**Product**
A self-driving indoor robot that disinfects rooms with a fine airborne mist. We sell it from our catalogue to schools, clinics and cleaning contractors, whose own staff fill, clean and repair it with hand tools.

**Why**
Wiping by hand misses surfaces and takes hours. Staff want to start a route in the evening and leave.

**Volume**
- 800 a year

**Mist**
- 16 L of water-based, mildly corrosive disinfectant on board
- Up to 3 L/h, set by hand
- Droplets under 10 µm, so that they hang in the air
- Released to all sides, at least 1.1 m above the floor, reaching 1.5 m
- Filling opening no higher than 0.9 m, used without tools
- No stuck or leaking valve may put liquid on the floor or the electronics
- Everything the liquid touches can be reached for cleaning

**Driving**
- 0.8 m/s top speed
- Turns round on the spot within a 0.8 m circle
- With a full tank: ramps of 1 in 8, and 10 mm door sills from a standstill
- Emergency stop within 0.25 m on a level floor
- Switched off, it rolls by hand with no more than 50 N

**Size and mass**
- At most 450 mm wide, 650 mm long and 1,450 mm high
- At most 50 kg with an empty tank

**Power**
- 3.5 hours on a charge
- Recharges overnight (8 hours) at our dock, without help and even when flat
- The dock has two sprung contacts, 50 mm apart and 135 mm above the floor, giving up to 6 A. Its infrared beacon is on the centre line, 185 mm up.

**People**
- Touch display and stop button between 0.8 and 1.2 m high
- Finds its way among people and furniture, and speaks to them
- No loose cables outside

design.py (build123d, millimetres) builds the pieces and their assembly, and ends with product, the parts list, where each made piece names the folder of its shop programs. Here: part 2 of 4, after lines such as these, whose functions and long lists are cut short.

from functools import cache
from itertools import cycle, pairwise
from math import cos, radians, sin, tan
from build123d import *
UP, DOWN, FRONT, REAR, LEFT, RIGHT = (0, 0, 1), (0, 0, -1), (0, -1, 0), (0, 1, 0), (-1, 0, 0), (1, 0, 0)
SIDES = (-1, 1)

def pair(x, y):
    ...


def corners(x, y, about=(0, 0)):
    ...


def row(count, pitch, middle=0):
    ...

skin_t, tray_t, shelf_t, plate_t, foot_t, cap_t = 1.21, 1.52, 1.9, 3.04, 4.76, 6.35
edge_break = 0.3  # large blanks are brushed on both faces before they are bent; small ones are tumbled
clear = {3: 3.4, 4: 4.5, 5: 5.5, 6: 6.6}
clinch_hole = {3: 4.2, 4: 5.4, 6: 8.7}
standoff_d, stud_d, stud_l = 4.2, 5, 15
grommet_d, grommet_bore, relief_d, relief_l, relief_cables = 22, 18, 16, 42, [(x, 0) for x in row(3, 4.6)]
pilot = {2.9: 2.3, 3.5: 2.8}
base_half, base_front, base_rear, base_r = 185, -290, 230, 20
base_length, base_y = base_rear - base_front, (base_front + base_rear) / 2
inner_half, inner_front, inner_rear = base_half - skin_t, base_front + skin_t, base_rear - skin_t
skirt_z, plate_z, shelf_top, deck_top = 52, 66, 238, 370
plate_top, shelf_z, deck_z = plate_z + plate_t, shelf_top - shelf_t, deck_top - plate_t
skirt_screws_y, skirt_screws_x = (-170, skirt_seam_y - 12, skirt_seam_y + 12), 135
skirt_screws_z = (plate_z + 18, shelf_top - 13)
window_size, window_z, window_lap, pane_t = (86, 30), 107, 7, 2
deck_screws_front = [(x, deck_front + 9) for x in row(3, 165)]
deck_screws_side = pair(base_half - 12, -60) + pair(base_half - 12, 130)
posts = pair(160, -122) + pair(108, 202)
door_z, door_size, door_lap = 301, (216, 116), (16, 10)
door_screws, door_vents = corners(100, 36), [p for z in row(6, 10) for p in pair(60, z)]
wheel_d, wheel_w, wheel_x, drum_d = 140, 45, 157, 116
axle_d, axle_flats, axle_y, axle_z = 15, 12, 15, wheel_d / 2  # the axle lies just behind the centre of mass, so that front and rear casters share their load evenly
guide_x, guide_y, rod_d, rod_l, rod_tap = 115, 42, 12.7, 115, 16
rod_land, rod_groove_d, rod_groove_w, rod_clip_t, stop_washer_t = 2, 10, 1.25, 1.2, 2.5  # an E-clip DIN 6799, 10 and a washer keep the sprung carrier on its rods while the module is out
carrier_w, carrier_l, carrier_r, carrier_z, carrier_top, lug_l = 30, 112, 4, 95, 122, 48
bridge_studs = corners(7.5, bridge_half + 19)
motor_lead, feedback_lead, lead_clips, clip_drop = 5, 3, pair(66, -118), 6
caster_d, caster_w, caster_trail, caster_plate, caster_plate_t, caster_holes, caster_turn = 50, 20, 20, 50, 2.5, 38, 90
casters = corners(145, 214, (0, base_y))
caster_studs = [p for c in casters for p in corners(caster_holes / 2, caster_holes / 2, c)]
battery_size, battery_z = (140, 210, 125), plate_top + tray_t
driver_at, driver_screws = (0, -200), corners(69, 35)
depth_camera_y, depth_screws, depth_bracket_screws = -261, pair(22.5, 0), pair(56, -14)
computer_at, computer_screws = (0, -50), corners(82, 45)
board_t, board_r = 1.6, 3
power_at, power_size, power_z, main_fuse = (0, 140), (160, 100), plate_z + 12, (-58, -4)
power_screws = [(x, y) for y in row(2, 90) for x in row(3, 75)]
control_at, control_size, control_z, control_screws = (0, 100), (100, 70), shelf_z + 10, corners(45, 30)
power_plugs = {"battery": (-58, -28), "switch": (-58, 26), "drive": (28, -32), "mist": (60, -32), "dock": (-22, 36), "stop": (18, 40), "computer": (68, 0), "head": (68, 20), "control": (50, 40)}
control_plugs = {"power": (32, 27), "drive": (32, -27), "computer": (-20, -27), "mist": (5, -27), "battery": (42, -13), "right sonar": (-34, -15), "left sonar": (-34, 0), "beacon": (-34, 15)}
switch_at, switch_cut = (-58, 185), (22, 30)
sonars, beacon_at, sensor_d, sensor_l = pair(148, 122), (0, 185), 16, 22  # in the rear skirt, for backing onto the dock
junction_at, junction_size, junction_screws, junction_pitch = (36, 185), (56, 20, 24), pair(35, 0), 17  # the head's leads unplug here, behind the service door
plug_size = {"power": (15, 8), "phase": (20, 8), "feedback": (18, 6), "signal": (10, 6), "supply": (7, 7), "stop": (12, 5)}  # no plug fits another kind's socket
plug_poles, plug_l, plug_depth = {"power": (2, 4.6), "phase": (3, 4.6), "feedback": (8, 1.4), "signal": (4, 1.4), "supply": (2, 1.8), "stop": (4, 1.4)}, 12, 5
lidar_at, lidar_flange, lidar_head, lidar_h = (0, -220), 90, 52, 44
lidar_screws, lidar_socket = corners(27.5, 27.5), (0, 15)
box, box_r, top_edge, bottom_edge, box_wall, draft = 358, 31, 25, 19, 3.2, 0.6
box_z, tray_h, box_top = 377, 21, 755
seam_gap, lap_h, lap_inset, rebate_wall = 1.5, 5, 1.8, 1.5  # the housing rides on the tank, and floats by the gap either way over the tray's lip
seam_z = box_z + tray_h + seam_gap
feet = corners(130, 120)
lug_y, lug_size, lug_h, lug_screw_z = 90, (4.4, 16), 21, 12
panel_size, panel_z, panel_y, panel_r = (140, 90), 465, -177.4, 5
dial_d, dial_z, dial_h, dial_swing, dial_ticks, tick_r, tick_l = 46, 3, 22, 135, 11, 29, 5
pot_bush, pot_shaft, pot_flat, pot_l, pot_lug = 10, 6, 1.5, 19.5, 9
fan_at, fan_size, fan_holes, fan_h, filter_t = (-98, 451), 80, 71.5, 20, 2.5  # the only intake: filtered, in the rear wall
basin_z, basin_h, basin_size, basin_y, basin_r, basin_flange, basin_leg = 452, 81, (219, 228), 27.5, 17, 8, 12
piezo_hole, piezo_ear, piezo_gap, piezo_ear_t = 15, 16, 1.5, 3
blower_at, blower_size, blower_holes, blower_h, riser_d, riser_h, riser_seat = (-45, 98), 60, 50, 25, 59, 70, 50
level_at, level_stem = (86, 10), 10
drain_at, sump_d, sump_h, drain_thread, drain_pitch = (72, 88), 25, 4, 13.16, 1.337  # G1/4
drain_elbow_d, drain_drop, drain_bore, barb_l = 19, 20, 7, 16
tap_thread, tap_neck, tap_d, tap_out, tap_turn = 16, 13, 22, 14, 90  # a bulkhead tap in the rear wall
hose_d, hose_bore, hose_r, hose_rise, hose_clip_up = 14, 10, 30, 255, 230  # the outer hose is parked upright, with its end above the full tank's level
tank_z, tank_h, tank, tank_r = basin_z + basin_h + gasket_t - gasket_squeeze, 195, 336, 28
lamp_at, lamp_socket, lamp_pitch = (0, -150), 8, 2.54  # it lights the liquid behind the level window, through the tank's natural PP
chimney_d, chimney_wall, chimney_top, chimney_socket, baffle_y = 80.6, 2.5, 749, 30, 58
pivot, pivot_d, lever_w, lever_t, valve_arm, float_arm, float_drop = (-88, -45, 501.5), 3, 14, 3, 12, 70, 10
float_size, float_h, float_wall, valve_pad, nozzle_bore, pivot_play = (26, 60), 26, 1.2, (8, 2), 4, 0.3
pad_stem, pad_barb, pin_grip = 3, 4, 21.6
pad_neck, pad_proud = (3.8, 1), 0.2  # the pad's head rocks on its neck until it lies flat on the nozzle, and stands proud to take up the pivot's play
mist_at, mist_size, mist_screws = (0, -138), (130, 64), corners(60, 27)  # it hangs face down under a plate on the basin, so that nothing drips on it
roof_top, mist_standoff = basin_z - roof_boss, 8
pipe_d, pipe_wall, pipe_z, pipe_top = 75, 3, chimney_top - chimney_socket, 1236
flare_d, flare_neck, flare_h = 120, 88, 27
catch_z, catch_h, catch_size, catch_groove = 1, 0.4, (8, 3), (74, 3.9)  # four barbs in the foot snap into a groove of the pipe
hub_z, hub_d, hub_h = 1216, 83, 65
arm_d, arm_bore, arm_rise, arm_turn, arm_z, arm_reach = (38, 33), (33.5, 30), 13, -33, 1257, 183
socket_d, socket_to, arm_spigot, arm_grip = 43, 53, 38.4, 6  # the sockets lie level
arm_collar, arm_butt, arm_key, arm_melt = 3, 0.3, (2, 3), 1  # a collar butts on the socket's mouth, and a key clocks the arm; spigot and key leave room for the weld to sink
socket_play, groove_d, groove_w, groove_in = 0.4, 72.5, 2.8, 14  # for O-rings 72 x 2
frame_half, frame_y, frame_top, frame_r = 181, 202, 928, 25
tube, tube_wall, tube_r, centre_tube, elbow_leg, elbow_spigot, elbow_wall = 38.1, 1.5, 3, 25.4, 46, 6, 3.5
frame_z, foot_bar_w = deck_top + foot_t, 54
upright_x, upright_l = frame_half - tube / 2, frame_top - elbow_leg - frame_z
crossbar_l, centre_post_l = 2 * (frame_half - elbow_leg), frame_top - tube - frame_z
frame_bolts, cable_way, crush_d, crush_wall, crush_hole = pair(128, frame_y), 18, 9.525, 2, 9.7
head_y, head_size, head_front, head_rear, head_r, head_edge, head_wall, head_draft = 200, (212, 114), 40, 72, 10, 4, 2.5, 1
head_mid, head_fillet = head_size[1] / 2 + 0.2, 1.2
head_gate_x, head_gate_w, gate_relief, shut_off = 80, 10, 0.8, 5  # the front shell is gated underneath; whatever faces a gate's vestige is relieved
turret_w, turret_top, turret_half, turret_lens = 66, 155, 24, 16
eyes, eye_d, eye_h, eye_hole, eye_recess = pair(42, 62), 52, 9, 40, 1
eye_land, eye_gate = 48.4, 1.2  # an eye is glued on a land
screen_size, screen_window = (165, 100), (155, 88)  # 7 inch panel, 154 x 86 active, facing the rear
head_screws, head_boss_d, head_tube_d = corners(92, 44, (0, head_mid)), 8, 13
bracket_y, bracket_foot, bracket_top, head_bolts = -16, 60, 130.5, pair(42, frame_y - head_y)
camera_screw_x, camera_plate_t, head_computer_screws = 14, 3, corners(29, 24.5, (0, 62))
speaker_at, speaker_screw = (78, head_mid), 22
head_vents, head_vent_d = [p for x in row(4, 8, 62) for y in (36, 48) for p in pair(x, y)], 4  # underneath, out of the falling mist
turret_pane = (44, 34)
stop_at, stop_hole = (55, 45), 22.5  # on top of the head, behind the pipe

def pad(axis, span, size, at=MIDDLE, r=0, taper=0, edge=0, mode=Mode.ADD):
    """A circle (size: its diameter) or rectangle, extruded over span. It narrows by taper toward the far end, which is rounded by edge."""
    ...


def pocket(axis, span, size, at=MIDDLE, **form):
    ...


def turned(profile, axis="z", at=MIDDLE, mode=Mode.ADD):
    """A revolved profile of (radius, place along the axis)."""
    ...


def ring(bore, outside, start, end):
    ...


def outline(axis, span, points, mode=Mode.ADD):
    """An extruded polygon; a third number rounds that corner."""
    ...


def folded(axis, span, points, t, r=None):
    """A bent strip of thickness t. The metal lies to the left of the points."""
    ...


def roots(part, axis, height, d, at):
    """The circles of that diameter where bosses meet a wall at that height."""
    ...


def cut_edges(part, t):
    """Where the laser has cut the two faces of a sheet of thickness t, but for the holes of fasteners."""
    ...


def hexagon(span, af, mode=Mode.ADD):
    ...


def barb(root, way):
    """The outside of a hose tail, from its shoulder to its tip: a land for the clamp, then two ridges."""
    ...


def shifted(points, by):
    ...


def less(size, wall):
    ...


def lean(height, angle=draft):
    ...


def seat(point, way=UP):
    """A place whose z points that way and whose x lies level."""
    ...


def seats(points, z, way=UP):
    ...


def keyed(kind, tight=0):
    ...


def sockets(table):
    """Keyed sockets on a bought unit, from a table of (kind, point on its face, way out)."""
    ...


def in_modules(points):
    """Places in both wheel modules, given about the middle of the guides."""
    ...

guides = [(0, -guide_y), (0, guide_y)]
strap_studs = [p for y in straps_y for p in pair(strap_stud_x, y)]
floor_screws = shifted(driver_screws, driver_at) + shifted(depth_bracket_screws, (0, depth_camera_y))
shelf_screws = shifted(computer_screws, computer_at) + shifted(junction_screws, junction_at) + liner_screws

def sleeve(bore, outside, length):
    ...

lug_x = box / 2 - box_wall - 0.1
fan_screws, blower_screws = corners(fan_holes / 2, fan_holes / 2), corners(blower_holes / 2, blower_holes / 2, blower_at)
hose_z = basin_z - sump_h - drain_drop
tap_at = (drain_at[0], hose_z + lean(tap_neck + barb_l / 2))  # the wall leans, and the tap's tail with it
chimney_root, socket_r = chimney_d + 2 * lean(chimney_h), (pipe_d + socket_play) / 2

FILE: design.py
def make_valve_pad():
    """Fluororubber, 55 Shore A; z = 0 under its head. Its neck stands on the seat in the lever, and its barbed stem is pulled through."""
    r, n, foot = valve_pad[0] / 2, pad_neck[0] / 2, -pad_neck[1]
    top, under = foot + valve_pad[1] + pad_proud, foot + valve_pad[1] / 2 - lever_t
    with BuildPart() as part:
        turned([(0, top), (r, top), (r, 0), (n, 0), (n, foot), (pad_stem / 2, foot), (pad_stem / 2, under), (pad_barb / 2, under), (pad_barb / 2, under - 0.5), (1, under - 3), (0, under - 3)])
    return part.part


# Mist pipe: push fits with O-rings

pipe_l = pipe_top - pipe_z
grooves, catch_at = (groove_in, pipe_l - groove_in), box_top + catch_z - pipe_z


def make_pipe_foot():
    """z = 0 level with the cover. Its sleeve ends over the chimney; it goes up the pipe on the ramps of its barbs, which then stand on the groove's edge."""
    p, top, low = pipe_d / 2 + 0.05, flare_h, chimney_top - box_top + 1
    crest, ledge = pipe_d / 2 - catch_h, catch_z - catch_groove[1] / 2
    with BuildPart() as barbs:
        turned([(p + 0.6, ledge), (crest, ledge), (crest, ledge + catch_size[1]), (p + 0.6, ledge + catch_size[1] + 1.8)])
        with BuildPart(mode=Mode.PRIVATE) as cross:
            for size in ((flare_d, catch_size[0]), (catch_size[0], flare_d)):
                pad("z", (low, top), size)
        add(cross.part, mode=Mode.INTERSECT)
    with BuildPart() as part:
        turned([(flare_d / 2, 0), (flare_d / 2 - 0.04, 3), (flare_neck / 2, top), (p + 0.9, top), (p + lean(top - low - 1), top - 1), (p, low),
                (p + 2.4, low), (p + 3, top - 3), (flare_neck / 2 - 1.5, top - 3), (flare_d / 2 - 3.2, 2), (flare_d / 2 - 3, 0)])
        add(barbs.part)
    return part.part


def make_mist_pipe():
    with BuildPart() as part:
        turned(ring(pipe_d - 2 * pipe_wall, pipe_d, 0, pipe_l))
        chamfer(part.edges().filter_by(GeomType.CIRCLE).group_by(SortBy.RADIUS)[-1], 1)
        for z in grooves:
            turned(ring(groove_d, pipe_d, z - groove_w / 2, z + groove_w / 2), mode=Mode.SUBTRACT)
        turned(ring(catch_groove[0], pipe_d, *row(2, catch_groove[1], catch_at)), mode=Mode.SUBTRACT)
    return part.part


hub_stop, socket_floor = pipe_top - hub_z, socket_to - arm_grip - arm_melt
hub_room = [(0, 0), (socket_r + 0.8, 0), (socket_r + lean(hub_stop - 1), 1), (socket_r, hub_stop), (pipe_d / 2 - 1, hub_stop), (pipe_d / 2 - 1.8, hub_h - 3.4), (pipe_d / 2 - 2.4, hub_h - 2.8), (0, hub_h - 2.8)]
sockets_out = [Rot(0, 0, 90 * i) * Pos(0, 0, arm_z - hub_z) * Rot(0, 90, 0) for i in range(4)]  # each points outward along its own z


def make_outlet_hub():
    """z = 0 at its rim."""
    a, s, root, mouth_at = arm_spigot / 2 + 0.1, socket_d / 2, 24, socket_to + arm_butt
    with BuildPart() as socket:
        turned([(0, root), (s + lean(socket_to - root, 1), root), (s, socket_to + arm_butt), (arm_spigot / 2, socket_to), (0, socket_to)])
    with BuildPart() as bore:
        turned([(0, root), (a - 1.6, root), (a - 1.2, socket_floor), (a, socket_floor), (a + lean(mouth_at - socket_floor), mouth_at), (0, mouth_at)])
        pad("z", (mouth_at, socket_floor), less(arm_key, -0.15), [(arm_spigot / 2, 0)], taper=draft)
    with BuildPart() as part:
        pad("z", (0, hub_h), hub_d, taper=2.5, edge=2.5)
        with Locations(*sockets_out):
            add(socket.part)
            add(bore.part, mode=Mode.SUBTRACT)
        turned(hub_room, mode=Mode.SUBTRACT)
    return part.part


arm_length = arm_reach - socket_to
arm_mouth = Rot(0, arm_rise, 0) * Pos(lean(arm_grip / 2, arm_rise), 0, 0)  # the socket's mouth, seen from the arm's axis


def arm_cone(diameters, beyond=0, mode=Mode.ADD):
    root, slope, length = diameters[0] / 2, (diameters[1] - diameters[0]) / 2 / arm_length, arm_length / cos(radians(arm_rise))
    turned([(0, -beyond), (root - slope * beyond, -beyond), (root + slope * (length + beyond), length + beyond), (0, length + beyond)], mode=mode)


def make_outlet_arm():
    """Along z. Its spigot lies level, with the key underneath, and its mouth stands upright."""
    a, s = arm_spigot / 2, socket_d / 2
    with BuildPart() as spigot:
        turned([(0, -arm_grip), (a, -arm_grip), (a, 0), (s, arm_butt), (s, arm_collar), (a - 2, arm_collar + 1), (0, arm_collar + 1)])
        pad("z", (arm_butt, -arm_grip), arm_key, [(a, 0)])
    with BuildPart() as part:
        arm_cone(arm_d, 10)
        split(bisect_by=Plane(arm_mouth), keep=Keep.TOP)
        split(bisect_by=Plane(arm_mouth).offset(arm_length), keep=Keep.BOTTOM)
        add(arm_mouth * spigot.part)
        arm_cone(arm_bore, 20, Mode.SUBTRACT)
    return part.part


# Rear frame

def square_tube(size, length):
    with BuildPart(mode=Mode.PRIVATE) as part:
        pad("z", (0, length), (size, size), r=tube_r)
        pocket("z", (0, length), less((size, size), tube_wall), r=tube_r - tube_wall)
    return part.part


def make_upright():
    return square_tube(tube, upright_l)


def make_centre_post():
    return square_tube(centre_tube, centre_post_l)


def make_crossbar():
    """Along z, its middle at the origin; x is its top."""
    with BuildPart() as part:
        with Locations((0, 0, -crossbar_l / 2)):
            add(square_tube(tube, crossbar_l))
        pocket("x", (-tube, tube), cable_way)
        pocket("x", (-tube, tube), crush_hole, [(0, x) for x, _ in head_bolts])
    return part.part


def make_crush_sleeve():
    return sleeve(crush_d - 2 * crush_wall, crush_d, tube)


def elbow_body(inset, leg, r):
    """The corner of the frame with its outer corner at the origin, inset from the tubes' faces."""
    a, b = -inset, inset - tube
    with BuildPart(mode=Mode.PRIVATE) as part:
        outline("y", (inset - tube / 2, tube / 2 - inset), [(a, a, frame_r - inset), (-leg, a), (-leg, b), (b, b, 0 if inset else 1.5), (b, -leg), (a, -leg)])
        sides = [e for f in part.faces().filter_by(Axis.Y) for e in f.edges()]
        fillet([e for e in sides if min(e.center().X, e.center().Z) > 0.01 - leg], r)
    return part.part


def make_elbow():
    with BuildPart() as part:
        add(elbow_body(0, elbow_leg, tube_r))
        add(elbow_body(tube_wall + 0.2, elbow_leg + elbow_spigot, 2))
        add(elbow_body(elbow_wall, elbow_leg + elbow_spigot, 1), mode=Mode.SUBTRACT)
    return part.part


def make_foot_bar(brushed=True):
    through, rear = (0, foot_t), base_rear - frame_y
    with BuildPart() as part:
        outline("z", through, [(-base_half, rear - foot_bar_w, 4), (base_half, rear - foot_bar_w, 4), (base_half, rear, base_r), (-base_half, rear, base_r)])
        pocket("z", through, clear[6], shifted(frame_bolts + posts[2:], (0, -frame_y)))
        pocket("z", through, cable_way)
        pocket("z", through, 8, pair(upright_x, 0))
        if brushed:
            chamfer(cut_edges(part, foot_t), edge_break)
    return part.part


# Head

def head_body(way, inset=0, depth=None):
    """One half of the head with its turret, from the joint toward the front (-1) or the rear (1); with depth, only a slice at the joint."""
    far = (depth, depth) if depth else ((head_front if way < 0 else head_rear) - inset, turret_half - inset)
    edge = 0 if depth else head_edge - inset
    with BuildPart(mode=Mode.PRIVATE) as part:
        pad("y", (0, way * far[0]), less(head_size, inset), [(0, head_mid)], r=head_r - inset, taper=head_draft, edge=edge)
        pad("y", (0, way * far[1]), less((turret_w, 80), inset), [(0, turret_top - 40)], r=8 - inset, taper=head_draft, edge=edge)
        roof = head_mid + head_size[1] / 2 - inset
        junction = part.edges().filter_by_position(Axis.Z, roof - 1, roof).filter_by_position(Axis.X, -turret_w / 2, turret_w / 2)
        fillet([e for e in junction if abs(e.center().Y) <= far[1]], head_fillet + inset)
    return part.part


def head_notches(way, mode=Mode.SUBTRACT):
    """Half of the positioning camera's opening, the notch for the bracket's foot and, in the rear shell, the relief for the front one's gate. As steel, they shut off at 3 degrees or more."""
    with BuildPart(mode=Mode.PRIVATE) as lens:
        pad("z", (turret_top - 5, turret_top + 2), turret_lens)
        split(bisect_by=Plane(Pos(0, way * turret_lens / 2, turret_top) * Rot(-way * shut_off, 0, 0)), keep=Keep.BOTTOM)
    add(lens.part, mode=mode)
    pad("y", (-way * 3, 23 if way > 0 else bracket_y - 1), (2 * bracket_foot + 6, 12), taper=3, mode=mode)
    if way > 0:
        pad("y", (-3, gate_relief), (head_gate_w + 4, 8), [(head_gate_x, 0)], taper=shut_off, mode=mode)


def make_head_front():
    face = -head_front
    with BuildPart() as part:
        add(head_body(-1))
        add(head_body(-1, head_wall), mode=Mode.SUBTRACT)
        add(head_body(-1, head_wall / 2, 2.3), mode=Mode.SUBTRACT)
        pad("y", (face + head_wall, bracket_y), head_boss_d, head_screws, taper=draft)
        fillet(roots(part, "y", face + head_wall, head_boss_d, head_screws), head_fillet)
        pocket("y", (bracket_y, face + head_wall), pilot[3.5] + 0.2, head_screws, taper=draft)
        pad("y", (face + head_wall, face + head_wall + eye_recess), eye_d + 3 * head_wall, eyes, taper=60)  # it keeps the wall even behind the recess
        pocket("y", (face, face + eye_recess + gate_relief), eye_d + 0.4, eyes, taper=head_draft, edge=gate_relief / 2)
        pad("y", (face + eye_recess + gate_relief, face + eye_recess), eye_land, eyes, taper=shut_off)
        pocket("y", (face, face + head_wall + eye_recess), eye_hole, eyes)
        head_notches(-1)
    return part.part


head_tube_end = bracket_y + shelf_t


def head_rear_moulding():
    face, inside = head_rear, head_rear - head_wall
    with BuildPart(mode=Mode.PRIVATE) as part:
        add(head_body(1))
        add(head_body(-1, head_wall / 2 + 0.15, 2))
        add(head_body(1, head_wall), mode=Mode.SUBTRACT)
        add(head_body(-1, head_wall - 0.05, 2), mode=Mode.SUBTRACT)
        pad("y", (inside, head_tube_end), head_tube_d, head_screws, taper=draft)
        fillet(roots(part, "y", inside, head_tube_d, head_screws), head_fillet)
        pocket("y", (face, head_tube_end + head_wall), 9.2, head_screws, taper=draft)
        pocket("y", (head_tube_end, 0), 3.8, head_screws)
        pocket("y", (face, inside), screen_window, [(0, head_mid)], r=2, taper=5)
        pad("y", (inside, inside - 3), (1.6, 20), pair(screen_size[0] / 2 + 1.1, head_mid), taper=2)
        head_notches(1)
    return part.part


def make_head_rear():
    top = head_mid + head_size[1] / 2
    with BuildPart() as part:
        add(head_rear_moulding())
        pocket("z", (top - 2 * head_wall, top), stop_hole, [stop_at])
        pocket("z", (0, 2 * head_wall), head_vent_d, head_vents)
    return part.part


def make_turret_window():
    with BuildPart() as part:
        pad("z", (0, pane_t), turret_pane, r=4)
    return part.part


def make_eye():
    r = eye_d / 2
    with BuildPart() as part:
        with BuildSketch(Plane.XZ):
            with BuildLine():
                Polyline((eye_hole / 2 + 2, 0), (r, 0), (r - 0.1, 1.5))
                TangentArc((0, eye_h), (r - 0.1, 1.5), tangent=(1, 0))
                Line((0, eye_h), (0, eye_h - 2.2))
                TangentArc((0, eye_h - 2.2), (eye_hole / 2 + 2, 0), tangent=(1, 0))
            make_face()
        revolve(axis=Axis.Z)
    return part.part


eye_screws = [(x + s * camera_screw_x, z) for x, z in eyes for s in SIDES]
speaker_screws = [(speaker_at[0], speaker_at[1] + s * speaker_screw) for s in SIDES]


def make_head_bracket():
    web, wing, neck, foot = (bracket_y, bracket_y + shelf_t), 98, 22, bracket_foot
    half = [(foot, -1), (foot, 7, 1.5), (wing, 7, 4), (wing, 107, 4), (neck, 107, 3), (neck, bracket_top + 1)]
    with BuildPart() as part:
        folded("x", (-wing - 1, wing + 1), [(15, bracket_top), (bracket_y, bracket_top), (bracket_y, 0), (20, 0)], shelf_t)
        outline("y", (bracket_y - 1, 21), half + [(-p[0], *p[1:]) for p in half[::-1]], Mode.INTERSECT)
        pocket("z", (0, shelf_t), clear[5], head_bolts)
        pocket("z", (0, shelf_t), relief_d, [(0, frame_y - head_y)])
        pocket("z", (bracket_top - shelf_t, bracket_top), clinch_hole[3], pair(camera_screw_x, 1))
        pocket("z", (bracket_top - shelf_t, bracket_top), 11, [(0, 1)])
        pocket("y", web, 3.8, head_screws)
        pocket("y", web, 11, eyes)
        pocket("y", web, clinch_hole[3], eye_screws + speaker_screws)
        pocket("y", web, standoff_d, head_computer_screws)
    return part.part


# Circuit boards

def bare_board(size, screws, peg=None):
    with BuildPart() as part:
        pad("z", (0, board_t), size, r=board_r)
        pocket("z", (0, board_t), 3.2, screws)
        if peg:
            pocket("z", (0, board_t), 2.4, [peg])
    return part.part


def make_power_board():
    return bare_board(power_size, power_screws, main_fuse)


def make_control_board():
    return bare_board(control_size, control_screws)


def make_mist_board():
    return bare_board(mist_size, mist_screws)


# Standard parts

@cache
def screw(standard, d, length):
    across, high = {"ISO4762": {4: (7, 4), 5: (8.5, 5), 6: (10, 6)}, "ISO7380": {3: (5.7, 1.65), 4: (7.6, 2.2), 5: (9.5, 2.75), 6: (10.5, 3.3)}, "ISO7045": {3: (5.6, 2.4)}, "TAPPING": {2.9: (5.5, 2.4), 3.5: (6.6, 2.9), 4.8: (9.1, 4)}}[standard][d]
    r, tip = across / 2, (0.1 * d, 0.8 * d) if standard == "TAPPING" else (0.39 * d, 0.11 * d)
    crown = {"ISO4762": [(r, 0.9 * high), (0.9 * r, high)], "ISO7380": [(r, 0.15 * high), (0.8 * r, 0.6 * high), (0.42 * r, high)]}.get(standard, [(r, 0.5 * high), (0.62 * r, high)])
    with BuildPart() as part:
        turned([(0, -length), (tip[0], -length), (d / 2, tip[1] - length), (d / 2, 0), (r, 0), *crown, (0, high)])
        if standard in ("ISO4762", "ISO7380"):
            hexagon((0.4 * high, high), d * (0.8 if standard == "ISO4762" else 0.62), Mode.SUBTRACT)
        else:
            pocket("z", (0.4 * high, high), (d, 0.25 * d))
            pocket("z", (0.4 * high, high), (0.25 * d, d))
    return part.part


@cache
def nut(d, af, height):
    with BuildPart() as part:
        hexagon((0, height), af)
        pocket("z", (0, height), d)
    return part.part


@cache
def lock_nut(d):
    af, hexagon_h, high = {4: (7, 3.2, 5), 5: (8, 4.7, 6.2), 6: (10, 5.2, 7)}[d]
    with BuildPart() as part:
        hexagon((0, hexagon_h), af)
        turned([(0, hexagon_h), (0.47 * af, hexagon_h), (0.4 * af, high), (0, high)])
        pocket("z", (0, high), d)
    return part.part


def make_stud():
    with BuildPart() as part:
        turned([(0, 0), (stud_d / 2, 0), (stud_d / 2, stud_l - 0.6), (stud_d / 2 - 0.6, stud_l), (0, stud_l)])
    return part.part


@cache
def clinch_nut(d):
    across, high = {3: (6.3, 1.5), 4: (7.9, 2), 6: (11, 4)}[d]
    with BuildPart() as part:
        turned([(d / 2, -0.9), (clinch_hole[d] / 2, -0.9), (clinch_hole[d] / 2, 0), (across / 2, 0), (across / 2, high), (d / 2, high)])
    return part.part


@cache
def o_ring(bore, cord):
    with BuildPart() as part:
        Torus((bore + cord) / 2, cord / 2)
    return part.part


@cache
def insert(d, length):
    with BuildPart() as part:
        turned(ring(d, d + 1, -length, 0))
    return part.part


def make_pivot_pin():
    """z = 0 under its head; grooved for an E-clip DIN 6799, 2.3."""
    r, groove = pivot_d / 2, pin_grip + 0.65
    with BuildPart() as part:
        turned([(0, -1), (2.5, -1), (2.5, 0), (r, 0), (r, pin_grip), (1.15, pin_grip), (1.15, groove), (r, groove), (r, 23.7), (r - 0.3, 24), (0, 24)])
    return part.part


@cache
def e_clip(groove, outside, t):
    with BuildPart() as part:
        turned(ring(groove, outside, 0, t))
        pocket("z", (0, t), (0.85 * groove, outside), [(0, outside / 2)])
    return part.part


def make_lamp():
    with BuildPart() as part:
        pad("z", (0, 1), 5.8)
        pad("z", (1, 8.6), 5, edge=2.4)
        pad("z", (0, -4), (0.5, 0.5), pair(lamp_pitch / 2, 0))
    return part.part


def make_relief_grommet():
    """z = 0 under its flange. It is slit, and grips three cables."""
    r = relief_d / 2
    with BuildPart() as part:
        turned([(0, -relief_l), (r - 0.3, -relief_l), (r + 0.03, 1 - relief_l), (r + 0.03, 0), (r + 2, 0), (r + 2, 2), (0, 2)])
        pocket("z", (-relief_l, 2), 4, relief_cables)
    return part.part


def make_lead_clip():
    with BuildPart() as part:
        pad("z", (0, -2), (19, 19), r=2)
        pad("z", (-2, -clip_drop - 4.5), (motor_lead + 3, 8))
        pocket("y", (-4, 4), motor_lead, [(0, -clip_drop)])
        pocket("z", (-clip_drop, -clip_drop - 4.5), (0.7 * motor_lead, 8))
    return part.part


def make_grommet():
    b, r = grommet_bore / 2, grommet_d / 2
    with BuildPart() as part:
        turned([(b, -5), (r - 0.5, -5), (r + 0.03, -4), (r + 0.03, 0), (r + 2, 0), (r + 2, 3), (r, 12), (b, 12)])
    return part.part


@cache
def plug(kind):
    with BuildPart() as part:
        outline("z", (0, plug_l), keyed(kind, 0.06))
        poles, bore = plug_poles[kind]
        pocket("z", (0, plug_l), bore, [(x, 0) for x in row(poles, bore + 0.5)])
    return part.part


# Bought 5.5 inch hub motor, along x about the middle of its tyre

axle_end, hub_face, gap_d = guide_x - carrier_w / 2 - 2 - wheel_x, wheel_w / 2, 100
hub_bearings = (-20, 10)
magnet_t, back_iron_t = 2.5, 3  # the magnets sit in a steel ring, as the drum is aluminium
rotor_d = gap_d + 2 * (magnet_t + back_iron_t)


def make_hub_axle():
    r = axle_d / 2
    with BuildPart() as part:
        turned([(4, axle_end), (r - 0.5, axle_end), (r, axle_end + 0.5), (r, -11), (r + 2, -11), (r + 2, 10), (r, 10), (r, 19), (0, 19), (0, 0), (4, 0)], "x")
        pocket("x", (axle_end, guide_x + carrier_w / 2 - wheel_x), (axle_d, 4), [(0, s * (axle_flats / 2 + 2)) for s in SIDES])
    return part.part


def make_hub_stator():
    with BuildPart() as part:
        turned([(9.5, -9), (14, -9), (14, -2), (30, -2), (30, -9), (35, -9), (35, 9), (30, 9), (30, 2), (14, 2), (14, 9), (9.5, 9)], "x")
        with Locations(Plane.YZ), PolarLocations(0, 27):
            with Locations((40.5, 0)):
                Box(13, 6.5, 24)
            with Locations((48, 0)):
                Box(2.6, 9.5, 18)
    return part.part


def make_hub_encoder():
    with BuildPart() as part:
        turned(ring(40, 66, -10.6, -9), "x")
        pad("x", (-10.6, -13), (4, 4), [(27 * cos(radians(a)), 27 * sin(radians(a))) for a in (50, 90, 130, 270)])
    return part.part

def make_hub_bearing():
    with BuildPart() as part:  # 6002
        turned([(7.5, 0), (10.2, 0), (10.2, 0.6), (13.4, 0.6), (13.4, 0), (16, 0), (16, 9), (13.4, 9), (13.4, 8.4), (10.2, 8.4), (10.2, 9), (7.5, 9)], "x")
    return part.part


def make_hub_magnets():
    with BuildPart() as part:
        turned(ring(gap_d, rotor_d, -9, 9), "x")
        with Locations(Plane.YZ), PolarLocations(gap_d / 2, 30):
            Box(2 * magnet_t, 1, 18, mode=Mode.SUBTRACT)
    return part.part


def make_hub_drum():
    r, b = drum_d / 2, rotor_d / 2
    with BuildPart() as part:
        turned([(0, 20), (14, 20), (14, 19), (16.02, 19), (16.02, 10), (20, 10), (22, 17), (b - 3, 17), (b, 14), (b, -hub_face), (r, -hub_face), (r, hub_face - 2), (26, hub_face - 2), (22, hub_face), (0, hub_face)], "x")
    return part.part


def make_hub_cover():
    b = rotor_d / 2
    with BuildPart() as part:
        turned([(13, -26), (18, -26), (22, -hub_face), (b, -hub_face), (b, -16), (b - 3, -16), (b - 3, -19), (19, -19), (19, -11), (16.02, -11), (16.02, -20), (13, -20)], "x")
    return part.part


def make_hub_seal():
    with BuildPart() as part:
        turned([(7.15, -22), (9, -25.5), (13, -25.5), (13, -21), (11.5, -21), (11.5, -24), (10, -24), (8.5, -21), (7.15, -21)], "x")
    return part.part


def make_tyre():
    with BuildPart() as part:
        turned(ring(drum_d, wheel_d, -hub_face, hub_face), "x")
        fillet(part.edges().filter_by(GeomType.CIRCLE).group_by(SortBy.RADIUS)[-1], 7)
        for x in row(2, 16):
            turned(ring(wheel_d - 4, wheel_d + 2, x - 1, x + 1), "x", mode=Mode.SUBTRACT)
    return part.part


# Bought caster, about its swivel axis on the floor, trailing toward +y

def make_caster_plate():
    low = plate_z - caster_plate_t
    with BuildPart() as part:
        pad("z", (low, plate_z), (caster_plate, caster_plate), r=5)
        pocket("z", (low, plate_z), clear[5], corners(caster_holes / 2, caster_holes / 2))
        turned([(0, low), (17, low), (17, 59.05), (5, 59.05), (5, 54.9), (7, 54.9), (7, 53), (0, 53)])
    return part.part


def make_caster_fork():
    axle, inside = (caster_trail, caster_d / 2), caster_w / 2 + 0.5
    with BuildPart() as part:
        turned(ring(10.1, 38, 55, 59))
        for s in SIDES:
            outline("x", sorted((s * inside, s * (inside + 2))), [(-13, 56), (axle[0] - 6, axle[1] - 7, 5), (axle[0] + 9, axle[1] - 7, 6), (13, 56)])
            pad("x", (s * inside, s * (inside + 3.5)), 9, [axle])
        pad("x", (-inside, inside), 6, [axle])
    return part.part


def make_caster_wheel():
    with BuildPart() as part:
        turned(ring(6.1, caster_d, -caster_w / 2, caster_w / 2), "x")
        fillet(part.edges().filter_by(GeomType.CIRCLE).group_by(SortBy.RADIUS)[-1], 4)
        for s in SIDES:
            turned(ring(14, 36, s * (caster_w / 2 - 3), s * caster_w / 2), "x", mode=Mode.SUBTRACT)
    return part.part


# Bought electric units, each standing on z = 0, with their sockets

battery_sockets = {"out": ("power", (power_plugs["battery"][0], battery_size[1] / 2, 100), REAR), "gauge": ("signal", (45, battery_size[1] / 2, 100), REAR)}
driver_sockets = {"right": ("phase", (-42, 35, 31), UP), "left": ("phase", (42, 35, 31), UP), "right feedback": ("feedback", (-42, 14, 31), UP), "left feedback": ("feedback", (42, 14, 31), UP),
                  "supply": ("power", (0, 35, 31), UP), "bus": ("signal", (45, -5, 31), UP)}
junction_sockets = {name: (kind, (x, 0, junction_size[2]), UP) for name, kind, x in zip(("data", "supply", "stop"), ("signal", "supply", "stop"), row(3, junction_pitch))}
depth_sockets = {"usb": ("signal", (35, -12, 12.5), UP)}
lidar_sockets = {"data": ("signal", (*lidar_socket, 0), DOWN)}
computer_sockets = {"lidar": ("signal", (75, -8, 28), RIGHT), "camera": ("signal", (75, -24, 37), RIGHT), "supply": ("supply", (55, 60, 30), REAR), "control": ("signal", (-20, 60, 30), REAR), "head": ("signal", (-55, 60, 30), REAR)}


def make_battery():
    with BuildPart() as part:
        pad("z", (0, battery_size[2]), battery_size[:2], r=5, edge=3)
        chamfer(part.faces().sort_by(Axis.Z)[0].edges(), 2)
        sockets(battery_sockets)
    return part.part


def make_motor_driver():
    with BuildPart() as part:
        pad("z", (0, 2.5), (150, 97), r=3)
        pad("z", (2.5, 31), (122, 97), r=3)
        pocket("z", (31, 25), (3, 36), [(x, -30) for x in row(15, 7)])
        pocket("z", (0, 2.5), clear[4], driver_screws)
        sockets(driver_sockets)
    return part.part


def make_depth_camera():
    """About the middle of its back, which has two M3 holes 45 apart."""
    with BuildPart() as part:
        pad("y", (0, -24), (90, 25), r=6)
        pocket("y", (-24, -23), 10, [(x, 0) for x in (-30, -8, 12, 30)])
        pocket("y", (0, -6), 3, depth_screws)
        sockets(depth_sockets)
    return part.part


def make_lidar_base():
    with BuildPart() as part:
        turned([(0, 0), (lidar_flange / 2, 0), (lidar_flange / 2, 3), (lidar_flange / 2 - 1, 4), (4, 4), (4, 16), (6, 16), (6, 18), (0, 18)])
        pocket("z", (0, 4), clear[3], lidar_screws)
        sockets(lidar_sockets)
    return part.part


def make_lidar_head():
    with BuildPart() as part:
        pad("z", (4.1, lidar_h), lidar_head, edge=3)
        turned([(0, 4), (4.05, 4), (4.05, 15.9), (6.1, 15.9), (6.1, 18.1), (0, 18.1)], mode=Mode.SUBTRACT)
        pocket("y", (-lidar_head, 6 - lidar_head / 2), 12, pair(8, 29))
    return part.part


def make_computer():
    with BuildPart() as part:
        pad("z", (0, 2), (176, 110), r=3)
        pad("z", (2, 48), (150, 120), r=3)
        pocket("z", (48, 38), (5, 120), [(x, 0) for x in row(17, 8)])
        pocket("z", (0, 2), clear[4], computer_screws)
        sockets(computer_sockets)
    return part.part


def make_junction_block():
    with BuildPart() as part:
        pad("z", (0, 2), (2 * junction_screws[1][0] + 12, junction_size[1]), r=3)
        pad("z", (2, junction_size[2]), junction_size[:2], r=2)
        pocket("z", (0, 2), clear[4], junction_screws)
        sockets(junction_sockets)
    return part.part


def make_rear_sensor():
    """z = 0 on the skirt; M16 x 1 barrel."""
    r = sensor_d / 2
    with BuildPart() as part:
        turned([(0, -sensor_l), (r - 0.6, -sensor_l), (r, 0.6 - sensor_l), (r, 0), (r + 3, 0), (r + 3, 2), (r + 1.5, 3.5), (r - 1, 3.5), (r - 1, 3), (0, 3)])
    return part.part


def make_main_switch():
    w, h = switch_cut
    with BuildPart() as part:
        pad("z", (-20, 0), less(switch_cut, 0.1))
        for s in SIDES:  # sprung wings catch behind the panel
            pocket("z", (-14, 0), (w, 3), [(0, s * (h / 2 - 1.4))])
            outline("x", (-6, 6), [(s * (h / 2 + y), z) for y, z in ((-1.1, -14.5), (-0.1, -14.5), (-0.1, -6), (0.6, -skin_t - 0.05), (-0.1, -skin_t - 0.05), (-0.1, -0.2), (-1.1, -0.2))])
        pad("z", (0, 2.5), less(switch_cut, -1.8), r=1.5)
        outline("x", (2 - w / 2, w / 2 - 2), [(3 - h / 2, 2.5), (h / 2 - 3, 2.5), (h / 2 - 3, 8), (0, 4.5), (3 - h / 2, 3.5)])
        pad("z", (-20, -28), (0.8, 6.3), pair(2.5, 0))
    return part.part


def make_stop_button():
    with BuildPart() as part:  # M22 barrel
        turned([(0, -16), (11, -16), (11, 0), (15, 0), (15, 9), (9, 9), (9, 17), (20, 17), (20, 23), (14, 28), (0, 30)])
    return part.part


def make_stop_contacts():
    with BuildPart() as part:
        turned(ring(22, 30, 0, 17))
        pad("z", (17, 42), (30, 30), r=4)
        pad("z", (42, 46), (5, 5), corners(5, 5))
    return part.part


def make_transducer():
    """z = 0 against the basin; its ears stop on the floor when the O-ring is squeezed."""
    low = -piezo_gap - piezo_ear_t
    with BuildPart() as part:
        pad("z", (low, -piezo_gap), (2 * piezo_ear + 7, 9), r=4.5)
        pad("z", (-11, -piezo_gap), 25)
        pad("z", (-piezo_gap, 0), 6.4, pair(piezo_ear, 0))
        turned(ring(21.2, 25, -piezo_gap, 0))
        pocket("z", (-piezo_gap, -3), 14)
        pocket("z", (low, 0), 3.2, pair(piezo_ear, 0))
    return part.part


def make_oscillator():
    with BuildPart() as part:
        folded("x", (-11, 11), [(15, -27), (15, -11), (-15, -11), (-15, -27)], tray_t)
        pad("z", (-27, -28.6), (24, 38))
        pad("z", (-28.6, -40), 8, [(-5, 10)])
        pad("z", (-28.6, -35), (7, 7), [(5, 9)])
        pad("z", (-28.6, -36), (8, 6), [(0, -14)])
    return part.part


@cache
def fan_frame(size, holes, high):
    with BuildPart() as part:
        pad("z", (0, high), (size, size), r=4)
        pocket("z", (0, high), size - 3)
        pocket("z", (0, high), 4.3, corners(holes / 2, holes / 2))
        pad("z", (0, 2.5), (size - 2, 3))
        pad("z", (0, 2.5), (3, size - 2))
        turned([(0, 0), (0.2 * size, 0), (0.2 * size, 3), (4, 3), (4, 10), (9, 10), (9, high - 7), (0, high - 7)])
    return part.part


@cache
def impeller(size, high):
    with BuildPart() as part:
        with Locations((0, 0, high / 2 + 0.5)), PolarLocations(0.32 * size, 7):
            Box(0.3 * size, 0.26 * size, 1.2, rotation=(35, 0, 0))
        pad("z", (3.1, high - 2), size - 6, mode=Mode.INTERSECT)
        pad("z", (3.1, high - 2), 0.44 * size, edge=2)
        turned([(0, 3), (4.05, 3), (4.05, 9.9), (9.2, 9.9), (9.2, high - 6.9), (0, high - 6.9)], mode=Mode.SUBTRACT)
    return part.part


def grille(span):
    turned(ring(36, 39, *span))
    turned(ring(56, 59, *span))
    for size in ((fan_size - 2, 2), (2, fan_size - 2)):
        pad("z", span, size)


def make_filter_frame():
    """z = 0 on the wall."""
    with BuildPart() as part:
        pad("z", (0, filter_t), (fan_size + 3, fan_size + 3), r=5)
        pocket("z", (0, filter_t), fan_size - 4)
        pocket("z", (0, filter_t), 5.2, fan_screws)
        turned(ring(fan_size - 2, fan_size + 1, filter_t, filter_t + 5))
        grille((0, filter_t))
    return part.part


def make_filter_pad():
    with BuildPart() as part:
        pad("z", (filter_t, filter_t + 5), fan_size - 2)
    return part.part


def make_filter_cap():
    """It unclips by hand; its catches are not drawn"""
    top = filter_t + 5
    with BuildPart() as part:
        turned(ring(fan_size + 1, fan_size + 4, filter_t + 1.5, top))
        turned(ring(fan_size - 4, fan_size + 4, top, top + 1.5))
        grille((top, top + 1.5))
    return part.part


def make_level_switch():
    """z = 0 on the basin's floor. It opens below 19 of liquid; the float valve keeps 27 to 34."""
    r = level_stem / 2
    with BuildPart() as part:
        turned([(0, -13), (r, -13), (r, 1.5), (7.6, 1.5), (7.6, 0), (10, 0), (10, 5), (4, 5), (4, 6), (10, 6), (10, 22), (4, 22), (4, 29), (6, 29), (6, 30.5), (0, 30.5)])
    return part.part


def sector(radius, span, start, end, mode=Mode.ADD):
    outline("z", span, [(0, 0), *((radius * cos(radians(a)), radius * sin(radians(a))) for a in (start, (start + end) / 2, end))], mode)


def make_pot_body():
    """z = 0 against the back of the panel; M10 x 0.75 bush."""
    with BuildPart() as part:
        turned([(0, -11), (12, -11), (12, 0), (pot_bush / 2, 0), (pot_bush / 2, 8.5), (0, 8.5)])
        pocket("z", (-7.05, -2.95), 21)
        sector(11.5, (-8, -2), 90 + dial_swing + 15, 450 - dial_swing - 15)
        pocket("z", (-7.05, 8.5), pot_shaft + 0.06)
        pad("z", (0, 1.8), 2.7, [(pot_lug, 0)])
        pad("z", (-2, -5), (14, 7), [(0, -14)])
    return part.part


def make_pot_shaft():
    with BuildPart() as part:
        pad("z", (-7, pot_l), pot_shaft)
        sector(9.5, (-7, -3), 75, 105)
        pocket("z", (11, pot_l), (pot_shaft, pot_shaft), [(0, -pot_flat - pot_shaft / 2)])
    return part.part


def make_strainer():
    with BuildPart() as part:
        turned([(7.7, 0), (10, 0), (10, 18), (0, 18), (0, 16.5), (7.7, 16.5)])
        for axis in "xy":
            pocket(axis, (-11, 11), (1, 14.4), [(u, 8) for u in row(3, 3)])
    return part.part


def make_drain_bush():
    """z = 0 on the sump's floor; its flange stops there when the O-ring is squeezed."""
    r, b = drain_thread / 2, drain_bore / 2
    with BuildPart() as part:
        turned([(b, -12), (r - 0.8, -12), (r, -11.2), (r, 1.5), (9.2, 1.5), (9.2, 0), (11, 0), (11, 3.5), (b, 3.5)])
        hexagon((-3, 3.5), 8, Mode.SUBTRACT)
    return part.part


def make_drain_elbow():
    """z = 0 under the sump; its tail points along y."""
    r, axis = drain_elbow_d / 2, [(0, -drain_drop)]
    with BuildPart() as part:
        pad("z", (0, -drain_drop - 8), drain_elbow_d, edge=2)
        turned([(0, 0), (hose_d / 2, 0), (hose_d / 2, r), *barb(r, 1), (0, r + barb_l)], "y", axis)
        pocket("z", (0, -11), drain_thread)
        pocket("z", (0, -drain_drop - drain_bore / 2), drain_bore + 1)
        pocket("y", (0, r + barb_l), drain_bore, axis)
    return part.part


def make_tap_body():
    """z = 0 on the wall. Liquid comes in along z and leaves along x."""
    r, b, neck, axis = tap_d / 2, drain_bore / 2, tap_thread / 2, [(0, tap_out)]
    with BuildPart() as part:
        turned([(0, -tap_neck - barb_l), *barb(-tap_neck, -1)[::-1], (neck - 0.9, -tap_neck), (neck, 0.9 - tap_neck), (neck, 0), (r + 1, 0), (r + 1, 3), (r, 3), (r, 28.5), (0, 28.5)])
        turned([(0, 0), (hose_d / 2, 0), (hose_d / 2, r), *barb(r, 1), (0, r + barb_l)], "x", axis)
        turned([(0, -tap_neck - barb_l), (b, -tap_neck - barb_l), (b, 4), (7, 4), (7, 22), (5, 22), (5, 28.5), (0, 28.5)], mode=Mode.SUBTRACT)
        pocket("x", (0, r + barb_l), drain_bore, axis)
        sector(r + 3, (26, 28.5), -105, tap_turn - 75, Mode.SUBTRACT)
    return part.part


def make_tap_plug():
    """Shut, with its wing across the outlet. Its seals are not drawn"""
    with BuildPart() as part:
        turned([(0, 4.03), (6.97, 4.03), (6.97, 21.97), (4.97, 21.97), (4.97, 29), (0, 29)])
        sector(10, (26.1, 28.5), -105, -75)
        pad("z", (29, 39), (5, 32), r=2.5)
        pad("z", (29, 32), tap_d - 4)
        pocket("z", (4, tap_out + drain_bore / 2), drain_bore + 1)
        pocket("y", (0, -8), drain_bore, [(0, tap_out)])
    return part.part


hose_y, hose_x = drain_at[1] + drain_elbow_d / 2 + 0.3, tap_d / 2 + barb_l + 1 + hose_r
hose_l = box / 2 - lean(tap_at[1] - seam_z) - tap_neck - 0.3 - hose_y


def make_inner_hose():
    return sleeve(hose_bore, hose_d, hose_l)


def make_drain_hose():
    """About the tap: along its tail, then up the wall."""
    start = tap_d / 2 + 0.3
    with BuildPart() as part:
        with BuildLine(Plane.XY.offset(tap_out)):
            Line((start, 0), (hose_x - hose_r, 0))
            JernArc((hose_x - hose_r, 0), (1, 0), hose_r, -90)
            Line((hose_x, -hose_r), (hose_x, -hose_r - hose_rise))
        with BuildSketch(Plane.YZ.offset(start)):
            with Locations((0, tap_out)):
                Circle(hose_d / 2)
                Circle(hose_bore / 2, mode=Mode.SUBTRACT)
        sweep()
    return part.part


def make_hose_clamp():
    with BuildPart() as part:
        turned(ring(hose_d - 0.1, hose_d + 1.4, 0, 7))
        pad("z", (0, 7), (0.8, 6), pair(2.5, -hose_d / 2 - 3))
    return part.part


def make_hose_clip():
    """z = 0 on the wall."""
    with BuildPart() as part:
        pad("z", (0, 2), (19, 30), r=2)
        pad("z", (2, tap_out), (8, 12))
        pad("y", (-6, 6), hose_d + 3, [(0, tap_out)])
        pocket("y", (-6, 6), hose_d - 0.2, [(0, tap_out)])
        pocket("z", (tap_out, tap_out + hose_d), (0.8 * hose_d, 12))
    return part.part


def make_camera():
    with BuildPart() as part:
        pad("z", (0, camera_plate_t), (36, 26), r=2)
        turned([(0, -5), (4, -5), (4, 0), (8.5, 0), (8.5, 12), (7, 12), (7, 24), (5, 24), (4, 23), (0, 23.5)])
        pocket("z", (0, camera_plate_t), clear[3], pair(camera_screw_x, 0))
    return part.part


head_ports = {"supply": (6, 20), "data": (-6, 20), "screen": (0, 0), "right eye": (-20, 0), "left eye": (20, 0), "top camera": (0, -18), "speaker": (20, -13)}


def make_head_computer():
    with BuildPart() as part:
        pad("z", (0, board_t), (65, 56), r=3)
        pocket("z", (0, board_t), 3.2, shifted(head_computer_screws, (0, -62)))
        pad("z", (board_t, 6), (9, 7), list(head_ports.values()))
        pad("z", (board_t, 4), (12, 12), [(-14, -14)])
    return part.part


def make_screen():
    with BuildPart() as part:
        pad("z", (0, 5.5), screen_size, r=1)
        pad("z", (5.5, 8), (110, 60))
        pad("z", (8, 12), (14, 7), [(0, 0)])
    return part.part


def make_speaker():
    with BuildPart() as part:
        pad("z", (0, 2), (10, 2 * speaker_screw + 8), r=5)
        pad("z", (0, 9), (20, 36), r=3)
        pocket("z", (9, 7.5), (15, 30), r=7.5, taper=30)
        pocket("z", (0, 2), clear[3], [(0, s * speaker_screw) for s in SIDES])
    return part.part


# Places

def on_rear_wall(x, z):
    """z points out of the wall, and y down it."""
    return Pos(x, box / 2 - lean(z - seam_z), z) * Rot(draft, 0, 0) * seat((0, 0, 0), REAR)


HANDS = ("right", "left")  # as the robot drives, toward -y
modules = [Pos(s * guide_x, axle_y) * Rot(0, 0, 90 - 90 * s) for s in SIDES]
hubs = [m * Pos(wheel_x - guide_x, 0, axle_z) for m in modules]
swivels = [Pos(x, y) * Rot(0, 0, caster_turn) for x, y in casters]
rods = in_modules(guides)
head = Pos(0, head_y, frame_top)
panel = seat((0, panel_y, panel_z), FRONT)
outlets = Pos(0, 0, hub_z) * Rot(0, 0, arm_turn)
dry_float = Pos(*pivot) * Rot(-float_drop, 0, 0)
head_board = head * seat((0, bracket_y + 8, 62), REAR)
cameras = [head * seat((x, bracket_y, z), FRONT) for x, z in eyes] + [head * Pos(0, 1, bracket_top)]
speaker = head * seat((speaker_at[0], head_tube_end, speaker_at[1]), REAR)
blower = seat((*blower_at, basin_z), DOWN)
intake, tap = on_rear_wall(*fan_at), on_rear_wall(*tap_at)
fan = intake * Pos(0, 0, -box_wall - fan_h)
inner_hose = seat((drain_at[0], hose_y, hose_z), REAR) * Rot(0, 0, 180)
mist_board = seat((*mist_at, roof_top - mist_standoff), DOWN)
lamp = Pos(*lamp_at, tank_z - lamp_socket - 1) * Rot(0, 0, 90)
rod_clips = [m * Pos(x, y, plate_top + rod_land) * Rot(0, 0, -90) for m in modules for x, y in guides]
stop = head * Pos(*stop_at, head_mid + head_size[1] / 2 - lean(stop_at[1], head_draft)) * Rot(-head_draft, 0, 0)
stop_contacts = stop * seat((0, 0, -head_wall), DOWN)
rear_sensors = [seat((x, base_rear, z), REAR) for x, z in (*sonars, beacon_at)]
pin = seat((pivot[0] - pin_grip / 2, *pivot[1:]), RIGHT)
units = {"Battery-1": (Pos(0, base_y, battery_z), battery_sockets), "Motor driver-1": (Pos(*driver_at, plate_top), driver_sockets), "Depth camera-1": (Pos(0, depth_camera_y, window_z), depth_sockets),
         "Lidar base-1": (Pos(*lidar_at, shelf_top), lidar_sockets), "Computer-1": (Pos(*computer_at, shelf_top), computer_sockets), "Junction block-1": (Pos(*junction_at, shelf_top), junction_sockets)}
plugs = {kind: [(unit, place * seat(point, way), way) for unit, (place, table) in units.items() for k, point, way in table.values() if k == kind] for kind in plug_size}
side_screws = [(s, y, z) for ys in (skirt_screws_y[:2], skirt_screws_y[2:]) for s in SIDES for y in ys for z in skirt_screws_z]
case_x, lug_face = box / 2 - lean(lug_screw_z - 3), lug_x - lean(seam_gap + lug_screw_z - lap_h + 1)


def skirt_nuts(z, t):
    return [seat((s * (inner_half - t), y, z), (-s, 0, 0)) for s in SIDES for y in skirt_screws_y] + [seat((x, inner_rear - t, z), FRONT) for x, _ in pair(skirt_screws_x, 0)]


clinched = {  # self-clinching nuts, studs and standoffs: their sheet and their places
    "Caster stud": ("Bottom plate-1", seats(caster_studs, plate_top, DOWN)),
    "Floor stud": ("Bottom plate-1", seats(in_modules(bridge_studs) + strap_studs, plate_z)),
    "Floor nut": ("Bottom plate-1", seats(floor_screws, plate_z, DOWN) + skirt_nuts(skirt_screws_z[0], plate_t)),
    "Power standoff": ("Bottom plate-1", seats(shifted(power_screws, power_at), plate_z)),
    "Shelf nut": ("Shelf-1", seats(shelf_screws, shelf_z, DOWN) + skirt_nuts(skirt_screws_z[1], shelf_t)),
    "Lidar nut": ("Shelf-1", seats(shifted(lidar_screws, lidar_at), shelf_z, DOWN)),
    "Control standoff": ("Shelf-1", seats(shifted(control_screws, control_at), shelf_z)),
    "Shell nut": ("Upper shell-1", seats(deck_screws_side, deck_z - skin_t, DOWN) + [seat((x, inner_rear, door_z + z), FRONT) for x, z in door_screws]),
    "Hood nut": ("Hood-1", seats(deck_screws_front, deck_z - skin_t, DOWN)),
    "Deck nut": ("Deck-1", seats(frame_bolts, deck_z, DOWN)),
    "Deck stud": ("Deck-1", seats(feet, deck_z)),
    "Mist standoff": ("Board roof-1", seats(shifted(mist_screws, mist_at), roof_top, DOWN)),
    "Bracket nut": ("Head bracket-1", [head * seat((x, y, z), way) for y, way, at in ((head_tube_end, REAR, eye_screws), (bracket_y, FRONT, speaker_screws)) for x, z in at]
                    + [head * p for p in seats(pair(camera_screw_x, 1), bracket_top - shelf_t, DOWN)]),
    "Head standoff": ("Head bracket-1", [head * seat((x, bracket_y, z), REAR) for x, z in head_computer_screws]),
}


def spot(place, *point):
    return tuple((place * Pos(*point)).position)


def plug_end(unit, name, out=plug_l):
    place, table = units[unit]
    return spot(place * seat(*table[name][1:]), 0, 0, out)


def lead(d, *points, finish="black rubber", bodies=()):
    """A cable along straight runs, with each corner bent to 3.2 diameters. bodies: what carries its first points."""
    p = [Vector(*q) for q in points]
    ways = [(b - a).normalized() for a, b in pairwise(p)]
    through = [(p[0], ways[0])]
    for corner, a, b in zip(p[1:], ways, ways[1:]):
        back = 3.2 * d * tan(radians(a.get_angle(b) / 2))
        through += [(corner - a * back, a), (corner + b * back, b)]
    through.append((p[-1], ways[-1]))
    through = through[:1] + [now for before, now in pairwise(through) if (now[0] - before[0]).length > 1]
    return {"d": d, "finish": finish, "through": [[bodies[i] if i < len(bodies) else "frame", [round(v, 2) for v in q], [round(v, 3) for v in way]] for i, (q, way) in enumerate(through)]}


def two_cores(d, *points, across=RIGHT, colours=("black", "red"), pitch=None):
    return [lead(d, *(Vector(*p) + Vector(across) * s * (pitch or 1.1 * d) / 2 for p in points), finish=f"{colour} rubber") for s, colour in zip(SIDES, colours)]


def rising(xy, about, z, height):
    """From a plug on a level board straight up to that height."""
    x, y = xy[0] + about[0], xy[1] + about[1]
    return [(x, y, z + board_t), (x, y, height)]


def from_power(name, height):
    return rising(power_plugs[name], power_at, power_z, height)


def from_control(name, height):
    return rising(control_plugs[name], control_at, control_z, height)


def to_mist(xy, height):
    """From that height straight up to a plug of the mist board."""
    x, y, z = spot(mist_board, *xy, board_t)
    return [(x, y, height), (x, y, z)]


def way_up(xy, dx, dy, *heights):
    return [(xy[0] + dx, xy[1] + dy, z) for z in heights]


def to_unit(unit, name, dx=0, dy=0, dz=0):
    x, y, z = plug_end(unit, name)
    return [(x + dx, y + dy, z + dz), (x, y, z)]


def to_head(name, out):
    return [spot(head_board, *head_ports[name], 6 + out), spot(head_board, *head_ports[name], 6)]


def to_junction(name):
    """The tails that the block has toward the base."""
    x, y, z = junction_at[0] + junction_sockets[name][1][0], junction_at[1] - junction_size[1] / 2, shelf_top + junction_size[2] - 6
    return [(x, y - 28, z), (x, y, z)]


def up_the_post(name):
    """From the junction block into the head."""
    x = relief_cables[list(junction_sockets).index(name)][0]
    return [*to_unit("Junction block-1", name, dz=24)[::-1], (x, frame_y, 345), (x, frame_y, frame_top + 17), (x, frame_y + 28, frame_top + 17)]


def sonar_loop(x, z):
    return [(x, base_rear - sensor_l, z), (x, 175, z), (x, 175, 205), (x, 145, 205), (x, 145, z)]


def tray_loop(x, y, z):
    """From the deck's grommet round the tray's floor: slack for lifting the atomiser off."""
    return [(x, -85, z), (x, y, z), (-x, y, z), (-x, -120, z)]
